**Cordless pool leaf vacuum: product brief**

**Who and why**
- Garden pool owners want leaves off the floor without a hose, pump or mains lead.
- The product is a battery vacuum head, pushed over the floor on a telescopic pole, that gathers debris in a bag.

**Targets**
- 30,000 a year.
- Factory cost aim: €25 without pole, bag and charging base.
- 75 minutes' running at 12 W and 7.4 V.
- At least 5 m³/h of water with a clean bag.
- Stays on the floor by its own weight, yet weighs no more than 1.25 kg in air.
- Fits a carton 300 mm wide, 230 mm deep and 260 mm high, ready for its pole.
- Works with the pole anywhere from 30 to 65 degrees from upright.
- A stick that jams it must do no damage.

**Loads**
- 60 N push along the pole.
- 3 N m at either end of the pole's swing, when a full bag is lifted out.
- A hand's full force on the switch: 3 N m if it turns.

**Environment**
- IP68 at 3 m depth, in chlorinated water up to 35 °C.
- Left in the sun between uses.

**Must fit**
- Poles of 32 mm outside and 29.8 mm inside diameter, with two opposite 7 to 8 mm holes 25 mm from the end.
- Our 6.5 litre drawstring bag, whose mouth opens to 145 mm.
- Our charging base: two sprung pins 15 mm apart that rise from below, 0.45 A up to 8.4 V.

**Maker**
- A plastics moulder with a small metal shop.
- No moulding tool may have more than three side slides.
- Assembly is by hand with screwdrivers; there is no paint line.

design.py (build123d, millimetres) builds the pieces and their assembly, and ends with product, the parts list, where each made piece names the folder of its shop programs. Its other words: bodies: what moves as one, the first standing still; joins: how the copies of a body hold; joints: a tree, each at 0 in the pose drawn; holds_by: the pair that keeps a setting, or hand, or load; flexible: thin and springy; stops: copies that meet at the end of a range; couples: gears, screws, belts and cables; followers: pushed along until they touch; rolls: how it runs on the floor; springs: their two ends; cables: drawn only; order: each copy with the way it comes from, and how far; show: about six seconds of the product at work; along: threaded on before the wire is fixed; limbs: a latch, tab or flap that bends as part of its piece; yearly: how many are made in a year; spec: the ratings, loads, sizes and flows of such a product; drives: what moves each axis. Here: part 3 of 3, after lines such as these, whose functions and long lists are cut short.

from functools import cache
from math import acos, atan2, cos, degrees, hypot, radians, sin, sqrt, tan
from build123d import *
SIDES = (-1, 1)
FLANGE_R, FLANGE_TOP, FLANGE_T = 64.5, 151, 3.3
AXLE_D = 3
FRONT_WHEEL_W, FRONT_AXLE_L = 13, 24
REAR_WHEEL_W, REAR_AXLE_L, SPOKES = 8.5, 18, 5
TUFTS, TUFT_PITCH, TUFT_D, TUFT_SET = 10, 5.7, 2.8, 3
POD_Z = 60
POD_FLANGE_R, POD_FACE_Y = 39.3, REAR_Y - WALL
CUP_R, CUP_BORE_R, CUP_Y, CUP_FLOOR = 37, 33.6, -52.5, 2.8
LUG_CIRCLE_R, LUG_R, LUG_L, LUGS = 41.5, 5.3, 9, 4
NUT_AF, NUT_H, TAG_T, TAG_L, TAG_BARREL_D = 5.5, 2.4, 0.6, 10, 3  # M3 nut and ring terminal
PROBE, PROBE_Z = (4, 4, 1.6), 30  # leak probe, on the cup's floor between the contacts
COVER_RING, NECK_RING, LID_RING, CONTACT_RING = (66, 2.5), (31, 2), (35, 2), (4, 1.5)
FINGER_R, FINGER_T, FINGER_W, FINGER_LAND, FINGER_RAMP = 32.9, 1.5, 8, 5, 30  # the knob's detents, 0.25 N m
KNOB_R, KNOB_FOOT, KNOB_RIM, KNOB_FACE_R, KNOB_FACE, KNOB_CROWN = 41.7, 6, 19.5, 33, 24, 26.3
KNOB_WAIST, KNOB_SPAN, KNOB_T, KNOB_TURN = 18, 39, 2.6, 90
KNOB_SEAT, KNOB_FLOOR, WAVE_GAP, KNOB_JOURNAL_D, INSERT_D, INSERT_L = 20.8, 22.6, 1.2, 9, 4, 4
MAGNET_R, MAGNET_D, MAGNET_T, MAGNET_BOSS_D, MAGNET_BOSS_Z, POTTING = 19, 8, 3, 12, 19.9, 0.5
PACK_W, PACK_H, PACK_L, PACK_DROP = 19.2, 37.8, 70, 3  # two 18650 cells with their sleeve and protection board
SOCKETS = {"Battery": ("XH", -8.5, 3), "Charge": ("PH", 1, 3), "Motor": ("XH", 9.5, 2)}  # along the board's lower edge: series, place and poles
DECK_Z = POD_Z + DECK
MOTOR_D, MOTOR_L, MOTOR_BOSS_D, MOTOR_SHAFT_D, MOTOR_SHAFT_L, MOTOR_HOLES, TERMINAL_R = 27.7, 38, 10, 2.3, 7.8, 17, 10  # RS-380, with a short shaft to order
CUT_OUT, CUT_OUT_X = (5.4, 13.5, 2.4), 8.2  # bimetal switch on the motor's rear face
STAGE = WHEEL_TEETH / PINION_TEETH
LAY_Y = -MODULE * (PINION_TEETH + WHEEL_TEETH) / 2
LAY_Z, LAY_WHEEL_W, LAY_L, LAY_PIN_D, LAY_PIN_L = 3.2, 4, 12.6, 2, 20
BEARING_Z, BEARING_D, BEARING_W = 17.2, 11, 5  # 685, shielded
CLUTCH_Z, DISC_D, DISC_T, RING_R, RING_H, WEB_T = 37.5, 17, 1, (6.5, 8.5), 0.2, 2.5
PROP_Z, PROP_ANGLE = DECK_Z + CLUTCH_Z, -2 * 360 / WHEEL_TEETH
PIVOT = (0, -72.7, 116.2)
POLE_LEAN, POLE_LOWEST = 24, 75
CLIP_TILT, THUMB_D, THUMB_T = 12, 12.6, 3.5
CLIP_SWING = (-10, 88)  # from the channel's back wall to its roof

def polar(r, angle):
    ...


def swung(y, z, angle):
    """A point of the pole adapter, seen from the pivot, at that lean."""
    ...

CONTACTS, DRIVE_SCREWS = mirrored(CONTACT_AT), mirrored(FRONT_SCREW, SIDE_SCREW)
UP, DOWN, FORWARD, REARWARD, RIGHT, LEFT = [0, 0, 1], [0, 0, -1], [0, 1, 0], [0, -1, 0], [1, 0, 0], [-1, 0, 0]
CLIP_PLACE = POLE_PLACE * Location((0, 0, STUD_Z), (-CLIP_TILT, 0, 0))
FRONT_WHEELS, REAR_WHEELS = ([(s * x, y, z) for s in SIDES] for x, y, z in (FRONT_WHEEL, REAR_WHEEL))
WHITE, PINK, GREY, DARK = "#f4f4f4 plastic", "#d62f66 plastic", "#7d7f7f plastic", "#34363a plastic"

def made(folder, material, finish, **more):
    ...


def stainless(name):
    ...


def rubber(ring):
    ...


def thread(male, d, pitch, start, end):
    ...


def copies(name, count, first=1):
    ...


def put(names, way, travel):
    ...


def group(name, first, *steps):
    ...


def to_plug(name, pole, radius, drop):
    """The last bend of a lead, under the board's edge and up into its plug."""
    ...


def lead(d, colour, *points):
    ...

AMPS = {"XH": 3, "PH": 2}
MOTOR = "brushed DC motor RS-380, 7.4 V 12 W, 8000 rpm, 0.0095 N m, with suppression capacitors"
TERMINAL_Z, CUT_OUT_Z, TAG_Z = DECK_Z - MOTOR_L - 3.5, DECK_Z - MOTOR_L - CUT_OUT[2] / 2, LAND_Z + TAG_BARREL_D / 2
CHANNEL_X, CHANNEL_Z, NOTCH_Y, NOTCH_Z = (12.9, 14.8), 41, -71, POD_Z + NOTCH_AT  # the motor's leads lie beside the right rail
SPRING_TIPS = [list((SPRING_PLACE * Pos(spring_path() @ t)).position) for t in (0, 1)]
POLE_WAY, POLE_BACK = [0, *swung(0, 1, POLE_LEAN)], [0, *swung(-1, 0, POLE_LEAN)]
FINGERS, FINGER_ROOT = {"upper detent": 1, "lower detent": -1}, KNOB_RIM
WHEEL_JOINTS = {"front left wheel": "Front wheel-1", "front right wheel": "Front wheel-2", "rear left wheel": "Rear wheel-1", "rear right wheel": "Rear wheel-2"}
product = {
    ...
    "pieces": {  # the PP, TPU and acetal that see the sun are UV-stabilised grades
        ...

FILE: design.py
        "Pinion": made("pinion", "brass C360", "brass"),
        "Lay gear": made("lay_gear", "acetal (POM)", "white plastic"),
        "Output gear": made("output_gear", "PA6", "#e6dfc8 plastic"),
        "Propeller shaft": made("propeller_shaft", "stainless steel 316", "stainless steel"),
        "Clutch disc": made("clutch_disc", "stainless steel 316", "stainless steel"),
        "Spring cap": made("spring_cap", "PBT-GF30", PINK),
        "Propeller": made("propeller", "PP-GF30", PINK),
        "Spinner": made("spinner", "PP", PINK),
        "Battery cradle": made("battery_cradle", "ABS V0", DARK),
        "Battery pad": made("battery_pad", "foam", "black foam"),
        "Board plate": made("board_plate", "ABS V0", DARK),
        "Control board": made("control_board", "FR4", WHITE),
        "Pod cover": made("pod_cover", "PC", "clear"),
        "Switch knob": made("switch_knob", "ASA", PINK),
        "Button": made("button", "ASA", PINK),
        "Pole adapter": made("pole_adapter", "PP-GF30", GREY),
        "Pole clip": made("pole_clip", "acetal (POM)", PINK, flexible=True),
        "Pivot pin": made("pivot_pin", "acetal (POM)", PINK),
        "Pivot spring": made("pivot_spring", "stainless spring steel 301", "stainless steel"),
        "Motor stator": {"bought": MOTOR, "material": "steel", "finish": "zinc steel", "grams": 50, "threads": [thread(False, 2.5, 0.45, (s * MOTOR_HOLES / 2, 0, 0), (s * MOTOR_HOLES / 2, 0, -4)) for s in SIDES]},
        "Motor rotor": {"bought": MOTOR, "material": "steel", "finish": "steel", "grams": 22},
        "Thermal cut-out": {"bought": "bimetal thermal cut-out 80 C, normally closed, self-resetting, 5 A, insulated, with leads", "material": "PBT-GF30", "finish": DARK, "grams": 0.6},
        "Battery pack": {"bought": "lithium-ion battery pack 2S1P 18650, 7.4 V 2.6 Ah, with protection board and thermistor, live ends coated watertight, cell vents free", "finish": "#2a62b8 plastic", "grams": 98},
        "Bearing outer ring": {"bought": "BEARING 685"},
        "Bearing inner ring": {"bought": "BEARING 685"},
        "Lip seal": {"bought": "radial shaft seal 6 x 12 x 4, FKM, stainless spring", "material": "rubber FKM", "finish": "black rubber", "grams": 0.6},
        "Cover O-ring": rubber(COVER_RING),
        "Neck O-ring": rubber(NECK_RING),
        "Lid O-ring": rubber(LID_RING),
        "Contact O-ring": rubber(CONTACT_RING),
        "Ring terminal": {"bought": "crimp ring terminal M3 for 0.5 mm2, tinned", "material": "copper", "finish": "tin", "grams": 0.3},
        "Contact nut": stainless("ISO4032 M3"),  # with thread-lock
        "Leak probe": {"bought": "leak probe, gold-plated pad on FR4, 4 x 4 x 1.6, with lead", "material": "FR4", "finish": WHITE, "grams": 0.05},
        "Magnet": {"bought": f"MAGNET {MAGNET_D}x{MAGNET_T}"},
        "Bristle tuft": {"bought": "tuft of nylon 612 brush filament 0.1 mm, with its anchor wire", "material": "PA6", "finish": WHITE, "grams": 0.06, "flexible": True},
        **{f"{name} socket": {"bought": f"JST S{poles}B-{series} side-entry header, {AMPS[series]} A", "material": "PA6", "finish": "#ece6d2 plastic", "grams": 0.3} for name, (series, _, poles) in SOCKETS.items()},
        **{f"{name} plug": {"bought": f"JST {series} keyed plug, {poles} poles, {AMPS[series]} A", "material": "PA6", "finish": "#ece6d2 plastic", "grams": 0.3} for name, (series, _, poles) in SOCKETS.items()},
        "Front axle": stainless(f"ISO2338 {AXLE_D}x{FRONT_AXLE_L}"),
        "Rear axle": stainless(f"ISO2338 {AXLE_D}x{REAR_AXLE_L}"),
        "Lay pin": stainless(f"ISO2338 {LAY_PIN_D}x{LAY_PIN_L}"),
        **{name: stainless("TAPPING 2.9x9.5") for name in ("Axle screw", "Pod screw", "Lid screw", "Cover screw", "Cradle screw")},
        "Drive screw": stainless("TAPPING 2.9x16"),
        "Brush screw": stainless("TAPPING 2.2x6.5"),
        "Board screw": stainless("TAPPING 2.2x13"),
        "Tab screw": {**stainless("countersunk tapping screw ISO 7050 ST2.9 x 13"), "grams": 0.6, "threads": [thread(True, 2.9, -1.1, (0, 0, -1.7), (0, 0, -13))]},
        "Motor screw": stainless("ISO7045 M2.5x5"),  # with a thread-lock patch
        "Weight screw": stainless("ISO7045 M4x12"),
        "Knob screw": stainless("ISO7045 M3x4"),  # with a thread-lock patch that PC bears
        "Knob insert": stainless("INSERT M3x4"),
        "Knob washer": {**stainless("mudguard washer for M3, 3.2 x 15 x 0.8"), "grams": 1.1},
        "Clutch spring": {**stainless("crest-to-crest wave spring for bore 14 and shaft 10, free height 5, 80 N at 3.2"), "grams": 0.7},
        "Clutch E-clip": stainless("DIN6799 3.2"),
        "Spring washer": stainless("DIN137 M4"),
        "Wave washer": {**stainless("light wave spring washer 9.4 x 14 x 0.2, free height 1.9, 15 N at 1.2"), "grams": 0.1, "flexible": True},
        "E-clip": stainless("DIN6799 4"),
    },
    "bodies": {
        "head": ["Body-1"],
        "shaft": ["Propeller shaft-1", "Output gear-1", "E-clip-1", *copies("Clutch disc", 2), "Clutch spring-1", "Spring cap-1", "Clutch E-clip-1", *copies("Bearing inner ring", 2)],
        "propeller": ["Propeller-1", "Spinner-1"],
        "lay gear": ["Lay gear-1"],
        "rotor": ["Motor rotor-1", "Pinion-1"],
        "pole": ["Pole adapter-1"],
        "clip": ["Pole clip-1"],
        "knob": ["Switch knob-1", "Button-1", "Magnet-1"],
        **{name: [wheel] for name, wheel in WHEEL_JOINTS.items()},
    },
    "joins": [
        ["Flange ring-1", "Body-1", "weld"],  # ultrasonic
        *[[name, f"Brush holder-{1 + k // TUFTS}", "press"] for k, name in enumerate(copies("Bristle tuft", 2 * TUFTS))],  # staple-set: an anchor wire bites into the hole's wall
        ["Thermal cut-out-1", "Motor stator-1", "glue"],  # with heat-conducting epoxy
        ["Leak probe-1", "Pod housing-1", "glue"],  # with epoxy
        ["Pinion-1", "Motor rotor-1", "press"],
        *[[name, "Gear lid-1", "press"] for name in copies("Bearing outer ring", 2) + copies("Lip seal", 2)],
        ["Spinner-1", "Propeller-1", "snap"],
        *[[f"{name} socket-1", "Control board-1", "solder"] for name in SOCKETS],
        *[[f"{name} plug-1", f"{name} socket-1", "press"] for name in SOCKETS],  # held by the housing's detent and its contacts
        ["Magnet-1", "Switch knob-1", "glue"],  # potted over with epoxy against the pool water
        ["Knob insert-1", "Pod cover-1", "press"],  # set with heat
        ["Button-1", "Switch knob-1", "snap"],
        ["Pivot pin-1", "Body-1", "snap"],
    ],
    "joints": [
        {"name": "propeller", "type": "hinge", "on": "head", "moves": "shaft", "at": [0, 0, DECK_Z + BEARING_Z + BEARING_W], "axis": DOWN},
        {"name": "clutch", "type": "hinge", "on": "shaft", "moves": "propeller", "at": [0, 0, PROP_Z + DISC_T + WEB_T / 2], "axis": DOWN, "holds_by": ["Clutch disc-2", "Propeller-1"]},
        {"name": "lay gear", "type": "hinge", "on": "head", "moves": "lay gear", "at": [0, LAY_Y, DECK_Z + LAY_Z + LAY_L / 2], "axis": DOWN},
        {"name": "motor", "type": "hinge", "on": "head", "moves": "rotor", "at": [0, 0, DECK_Z], "axis": DOWN},
        {"name": "pole", "type": "hinge", "on": "head", "moves": "pole", "at": list(PIVOT), "axis": RIGHT, "range": [0, POLE_LOWEST - POLE_LEAN]},
        {"name": "clip", "type": "hinge", "on": "pole", "moves": "clip", "at": list(CLIP_PLACE.position), "axis": LEFT, "range": [at - CLIP_TILT for at in CLIP_SWING], "holds_by": ["Pole clip-1", "Pole adapter-1"]},
        {"name": "switch", "type": "hinge", "on": "head", "moves": "knob", "at": [0, POD_FACE_Y - KNOB_FLOOR, POD_Z], "axis": REARWARD, "range": [0, KNOB_TURN], "holds_by": ["Switch knob-1", "Pod cover-1"]},
        *[{"name": name, "type": "hinge", "on": "head", "moves": name, "at": list(at), "axis": RIGHT} for name, at in zip(WHEEL_JOINTS, FRONT_WHEELS + REAR_WHEELS)],
    ],
    "stops": [
        *[{"joint": "pole", "at": at, "between": ["Pole adapter-1", "Body-1"]} for at in (0, POLE_LOWEST - POLE_LEAN)],
        *[{"joint": "clip", "at": at - CLIP_TILT, "between": ["Pole clip-1", "Pole adapter-1"]} for at in CLIP_SWING],
        *[{"joint": "switch", "at": at, "between": ["Switch knob-1", "Pod cover-1"]} for at in (0, KNOB_TURN)],
    ],
    "couples": [
        {"follows": "lay gear", "drive": "propeller", "ratio": -STAGE, "between": ["Lay gear-1", "Output gear-1"]},
        {"follows": "motor", "drive": "lay gear", "ratio": -STAGE, "between": ["Pinion-1", "Lay gear-1"]},
    ],
    "limbs": [{"name": name, "of": "Switch knob-1", "box": [[-FINGER_W / 2 - 0.5, min(span), KNOB_FOOT], [FINGER_W / 2 + 0.5, max(span), FINGER_ROOT]], "at": [0, POD_FACE_Y - FINGER_ROOT, POD_Z + s * (FINGER_R + FINGER_T / 2)], "axis": [s, 0, 0], "range": [0, 4]}
              for name, s in FINGERS.items() for span in [(s * (FINGER_R - 0.5), s * (FINGER_R + FINGER_T + 0.5))]],
    "followers": [{"joint": name, "between": [name, "Pod cover-1"], "toward": -1} for name in FINGERS],
    "drives": [{"joint": "propeller", "by": ["Motor stator-1", "Motor rotor-1"], "rated": 0.08, "peak": 0.16, "speed": 4800}],  # the peak is that at the 3 A stall trip
    "springs": [{"copy": "Pivot spring-1", "from": ["head", SPRING_TIPS[0]], "to": ["pole", SPRING_TIPS[1]]}],
    "rolls": {"along": FORWARD, "wheels": [list(wheel) for wheel in WHEEL_JOINTS.items()]},
    # Rails: VBAT, 7.4 V from the pack through fuse F1; VSW, the same behind high-side switch Q4, 1.6 A running and 3 A at the stall trip;
    # +5V, 10 mA from VSW or from the base through regulator U2; CONTACT, from the base's lithium-ion charger, 0.45 A and then a steady 8.4 V.
    # Stop: the knob's magnet closes reed switch SW1, which alone turns Q4 on. With the knob off, nothing draws from the pack. D2 holds Q4 off on the base.
    # Motor: low-side switch Q1 with shunt R1, on the red and black leads at J2; the thermal cut-out lies in the black lead.
    # Contacts: two leads at J3. Q2 and Q5 join them to the pack only while shunt R15 sees a charge current, so they are at 0 V in the water.
    # Leak probe: on the middle pole of J3, read against the black contact's pole. While it is wet, U1 holds Q1, Q2 and Q5 off.
    # Pack and its thermistor: three leads at J1. Left to the firmware of controller U1: soft start, stall trip (3 A at once, 2.2 A after 10 s),
    # the lamps, and charging between 0 and 45 C down to 50 mA.
    "cables": [
        lead(0.8, "black", ((1.4, TERMINAL_R, TERMINAL_Z), RIGHT), ((5, TERMINAL_R + 0.8, TERMINAL_Z + 0.9), (1, 0, 0.35)), ((CUT_OUT_X, CUT_OUT[1] / 2, CUT_OUT_Z), REARWARD)),
        lead(1.6, "black", ((CUT_OUT_X, -CUT_OUT[1] / 2, CUT_OUT_Z), REARWARD), ((12.7, -15.5, 42), (0.25, -1, -0.2)), ((CHANNEL_X[0], -26, CHANNEL_Z), REARWARD), ((CHANNEL_X[0], -55, CHANNEL_Z), REARWARD),
             ((17.5, -68, 43), (0, -1, -0.1)), ((13, -80, 37), (-0.65, -1, -0.5)), *to_plug("Motor", 0, 5, 2)),
        lead(1.6, "red", ((1.4, -TERMINAL_R, TERMINAL_Z), RIGHT), ((8, -TERMINAL_R, CHANNEL_Z), RIGHT), ((CHANNEL_X[1], -17, CHANNEL_Z), REARWARD), ((CHANNEL_X[1], -55, CHANNEL_Z), REARWARD),
             ((20, -68, 43), (0, -1, -0.1)), ((15.5, -80, 37), (-0.65, -1, -0.5)), *to_plug("Motor", 1, 5, 2)),
        *[lead(1.6, colour, ((-PACK_W / 2, NOTCH_Y, NOTCH_Z + 2.5 * (1 - k)), LEFT), ((2.5 * k - 21, NOTCH_Y, 49), DOWN), ((2.5 * k - 16, -78.5, 37), (0.65, -1, -0.6)), *to_plug("Battery", k, 5, 2))
          for k, colour in enumerate(("red", "white", "black"))],
        *[lead(1.3, colour, ((x, y - TAG_L, TAG_Z), REARWARD), ((0.7 * x, -78, 32.2), (-0.07 * x, -1, 0.15)), *to_plug("Charge", 2 * k, 5, 4.8)) for k, ((x, y), colour) in enumerate(zip(CONTACTS, ("black", "red")))],
        lead(1.3, "white", ((0, CUP_Y - CUP_FLOOR - PROBE[2], PROBE_Z), REARWARD), ((0, -78, 32.2), REARWARD), *to_plug("Charge", 1, 5, 4.8)),
    ],
    "order": [
        {"put": ["Body-1"]},
        put("Flange ring-1", UP, 20),
        put(copies("Keel weight", 2), REARWARD, 80),
        put(copies("Spring washer", 2), DOWN, 25),
        put(copies("Weight screw", 2), DOWN, 25),
        *[group(f"contact {k + 1}", f"Charging contact-{k + 1}", put(f"Contact O-ring-{k + 1}", UP, 15)) for k in range(2)],
        group("pod", "Pod housing-1", put(copies("Ring terminal", 2), REARWARD, 40), {"put": copies("Contact nut", 2), "path": [[0, 0, 3], [0, -40, 0]]},
              *[put(f"@contact {k + 1}", DOWN, 15) for k in range(2)], put("Leak probe-1", REARWARD, 40), put("Neck O-ring-1", UP, 15)),
        put("@pod", REARWARD, 150),
        put(copies("Pod screw", 2), DOWN, 25),
        group("lid", "Gear lid-1",
              put(["Bearing outer ring-1", "Bearing inner ring-1"], UP, 25), put(["Bearing outer ring-2", "Bearing inner ring-2"], UP, 25), put("Propeller shaft-1", UP, 35),
              put("Lip seal-1", UP, 25), put("Lip seal-2", UP, 25), put("Output gear-1", DOWN, 20),
              {"put": ["E-clip-1"], "path": [[*polar(-6.5, PROP_ANGLE), 0], [0, 0, -15]]}, put("Lid O-ring-1", DOWN, 15)),
        {"group": "motor", "steps": [{"put": ["Motor stator-1", "Motor rotor-1"]}, put("Pinion-1", UP, 15), put("Thermal cut-out-1", DOWN, 15)]},

        group("drive", "Gear frame-1",
              put("@motor", DOWN, 20), put(copies("Motor screw", 2), UP, 15), put("Lay pin-1", UP, 25), put("Lay gear-1", UP, 25), put("@lid", UP, 30), put(copies("Lid screw", 2), DOWN, 50),
              *[put(name, UP, 35) for name in ("Clutch disc-1", "Propeller-1", "Clutch disc-2", "Clutch spring-1", "Spring cap-1")],
              {"put": ["Clutch E-clip-1"], "path": [[*polar(-6.5, PROP_ANGLE), 0], [0, 0, 15]]}, put("Spinner-1", UP, 20)),
        put("@drive", UP, 120),  # its leads go first: a hook draws their plug through the deck and along the right rail into the cup
        put(copies("Drive screw", 4), DOWN, 80),
        put("Battery cradle-1", REARWARD, 105),
        put(copies("Cradle screw", 2), REARWARD, 40),
        put("Battery pack-1", REARWARD, 75),
        put("Battery pad-1", REARWARD, 10),
        put("Board plate-1", REARWARD, 10),
        group("board", "Control board-1", put([f"{name} socket-1" for name in SOCKETS], REARWARD, 15)),
        put("@board", REARWARD, 15),
        put(copies("Board screw", 3), REARWARD, 15),
        put([f"{name} plug-1" for name in SOCKETS], DOWN, 8),
        group("cover", "Pod cover-1", put("Knob insert-1", REARWARD, 10), put("Cover O-ring-1", FORWARD, 10)),
        put("@cover", REARWARD, 45),
        put(copies("Cover screw", LUGS), REARWARD, 40),  # the pod is now shut, and is leak-tested in a pressure chamber before the rest is fitted
        group("knob", "Switch knob-1", put("Magnet-1", FORWARD, 20)),
        put("@knob", REARWARD, 30),
        *[put(name, REARWARD, 20) for name in ("Wave washer-1", "Knob washer-1", "Knob screw-1", "Button-1")],
        *[group(name, wheel, put(wheel.replace("wheel", "axle"), RIGHT, 30)) for name, wheel in WHEEL_JOINTS.items()],
        *[put(f"@{name}", DOWN, 35) for name in WHEEL_JOINTS],
        put(copies("Axle block", 4), DOWN, 20),
        put(copies("Axle screw", 4), UP, 25),
        put(copies("Tab cover", 2), DOWN, 25),
        put(copies("Tab screw", 6), DOWN, 25),
        *[group(f"brush {k + 1}", f"Brush holder-{k + 1}", put(copies("Bristle tuft", TUFTS, 1 + k * TUFTS), DOWN, 10)) for k in range(2)],
        *[put(f"@brush {k + 1}", DOWN, 20) for k in range(2)],
        put(copies("Brush screw", 4), DOWN, 20),
        put("Pivot spring-1", POLE_WAY, 60),
        group("pole", "Pole adapter-1", put("Pole clip-1", POLE_BACK, 30)),  # pinched, one stud after the other
        put("@pole", POLE_WAY, 60),
        put("Pivot pin-1", RIGHT, 90),
    ],
    "show": [
        {"move": {"switch": KNOB_TURN}, "seconds": 0.6},
        {"move": {"switch": 0}, "light": True, "seconds": 0.6},
        {"move": {"pole": 35, "propeller": 540}, "seconds": 1.2, "steady": True},
        {"move": {"roll": 160, "propeller": 1440}, "seconds": 1.8, "steady": True},
        {"move": {"roll": 0, "pole": 0, "propeller": 2340}, "seconds": 1.8, "steady": True},
    ],
    "spec": {
        "size": [268, None, None],
        "grams": 1100,
        "volts": 7.4,
        "watts": 12,
        "run_hours": 1.25,
        "ip": 68,
        "depth_m": 3,
        "ambient": 35,
        "flows": [{"of": "water", "in": [35, 10, 20], "out": [35, 10, FLANGE_TOP - 4], "bore": 20}],
        "loads": [{"on": "Pole adapter-1", "newtons": 60, "way": [0, *swung(0, -1, POLE_LEAN)]},
                  {"joint": "pole", "newton_metres": 3},  # a full bag, lifted out by the pole
                  {"joint": "switch", "newton_metres": 3}],  # a hand's full twist against the stop
    },
}
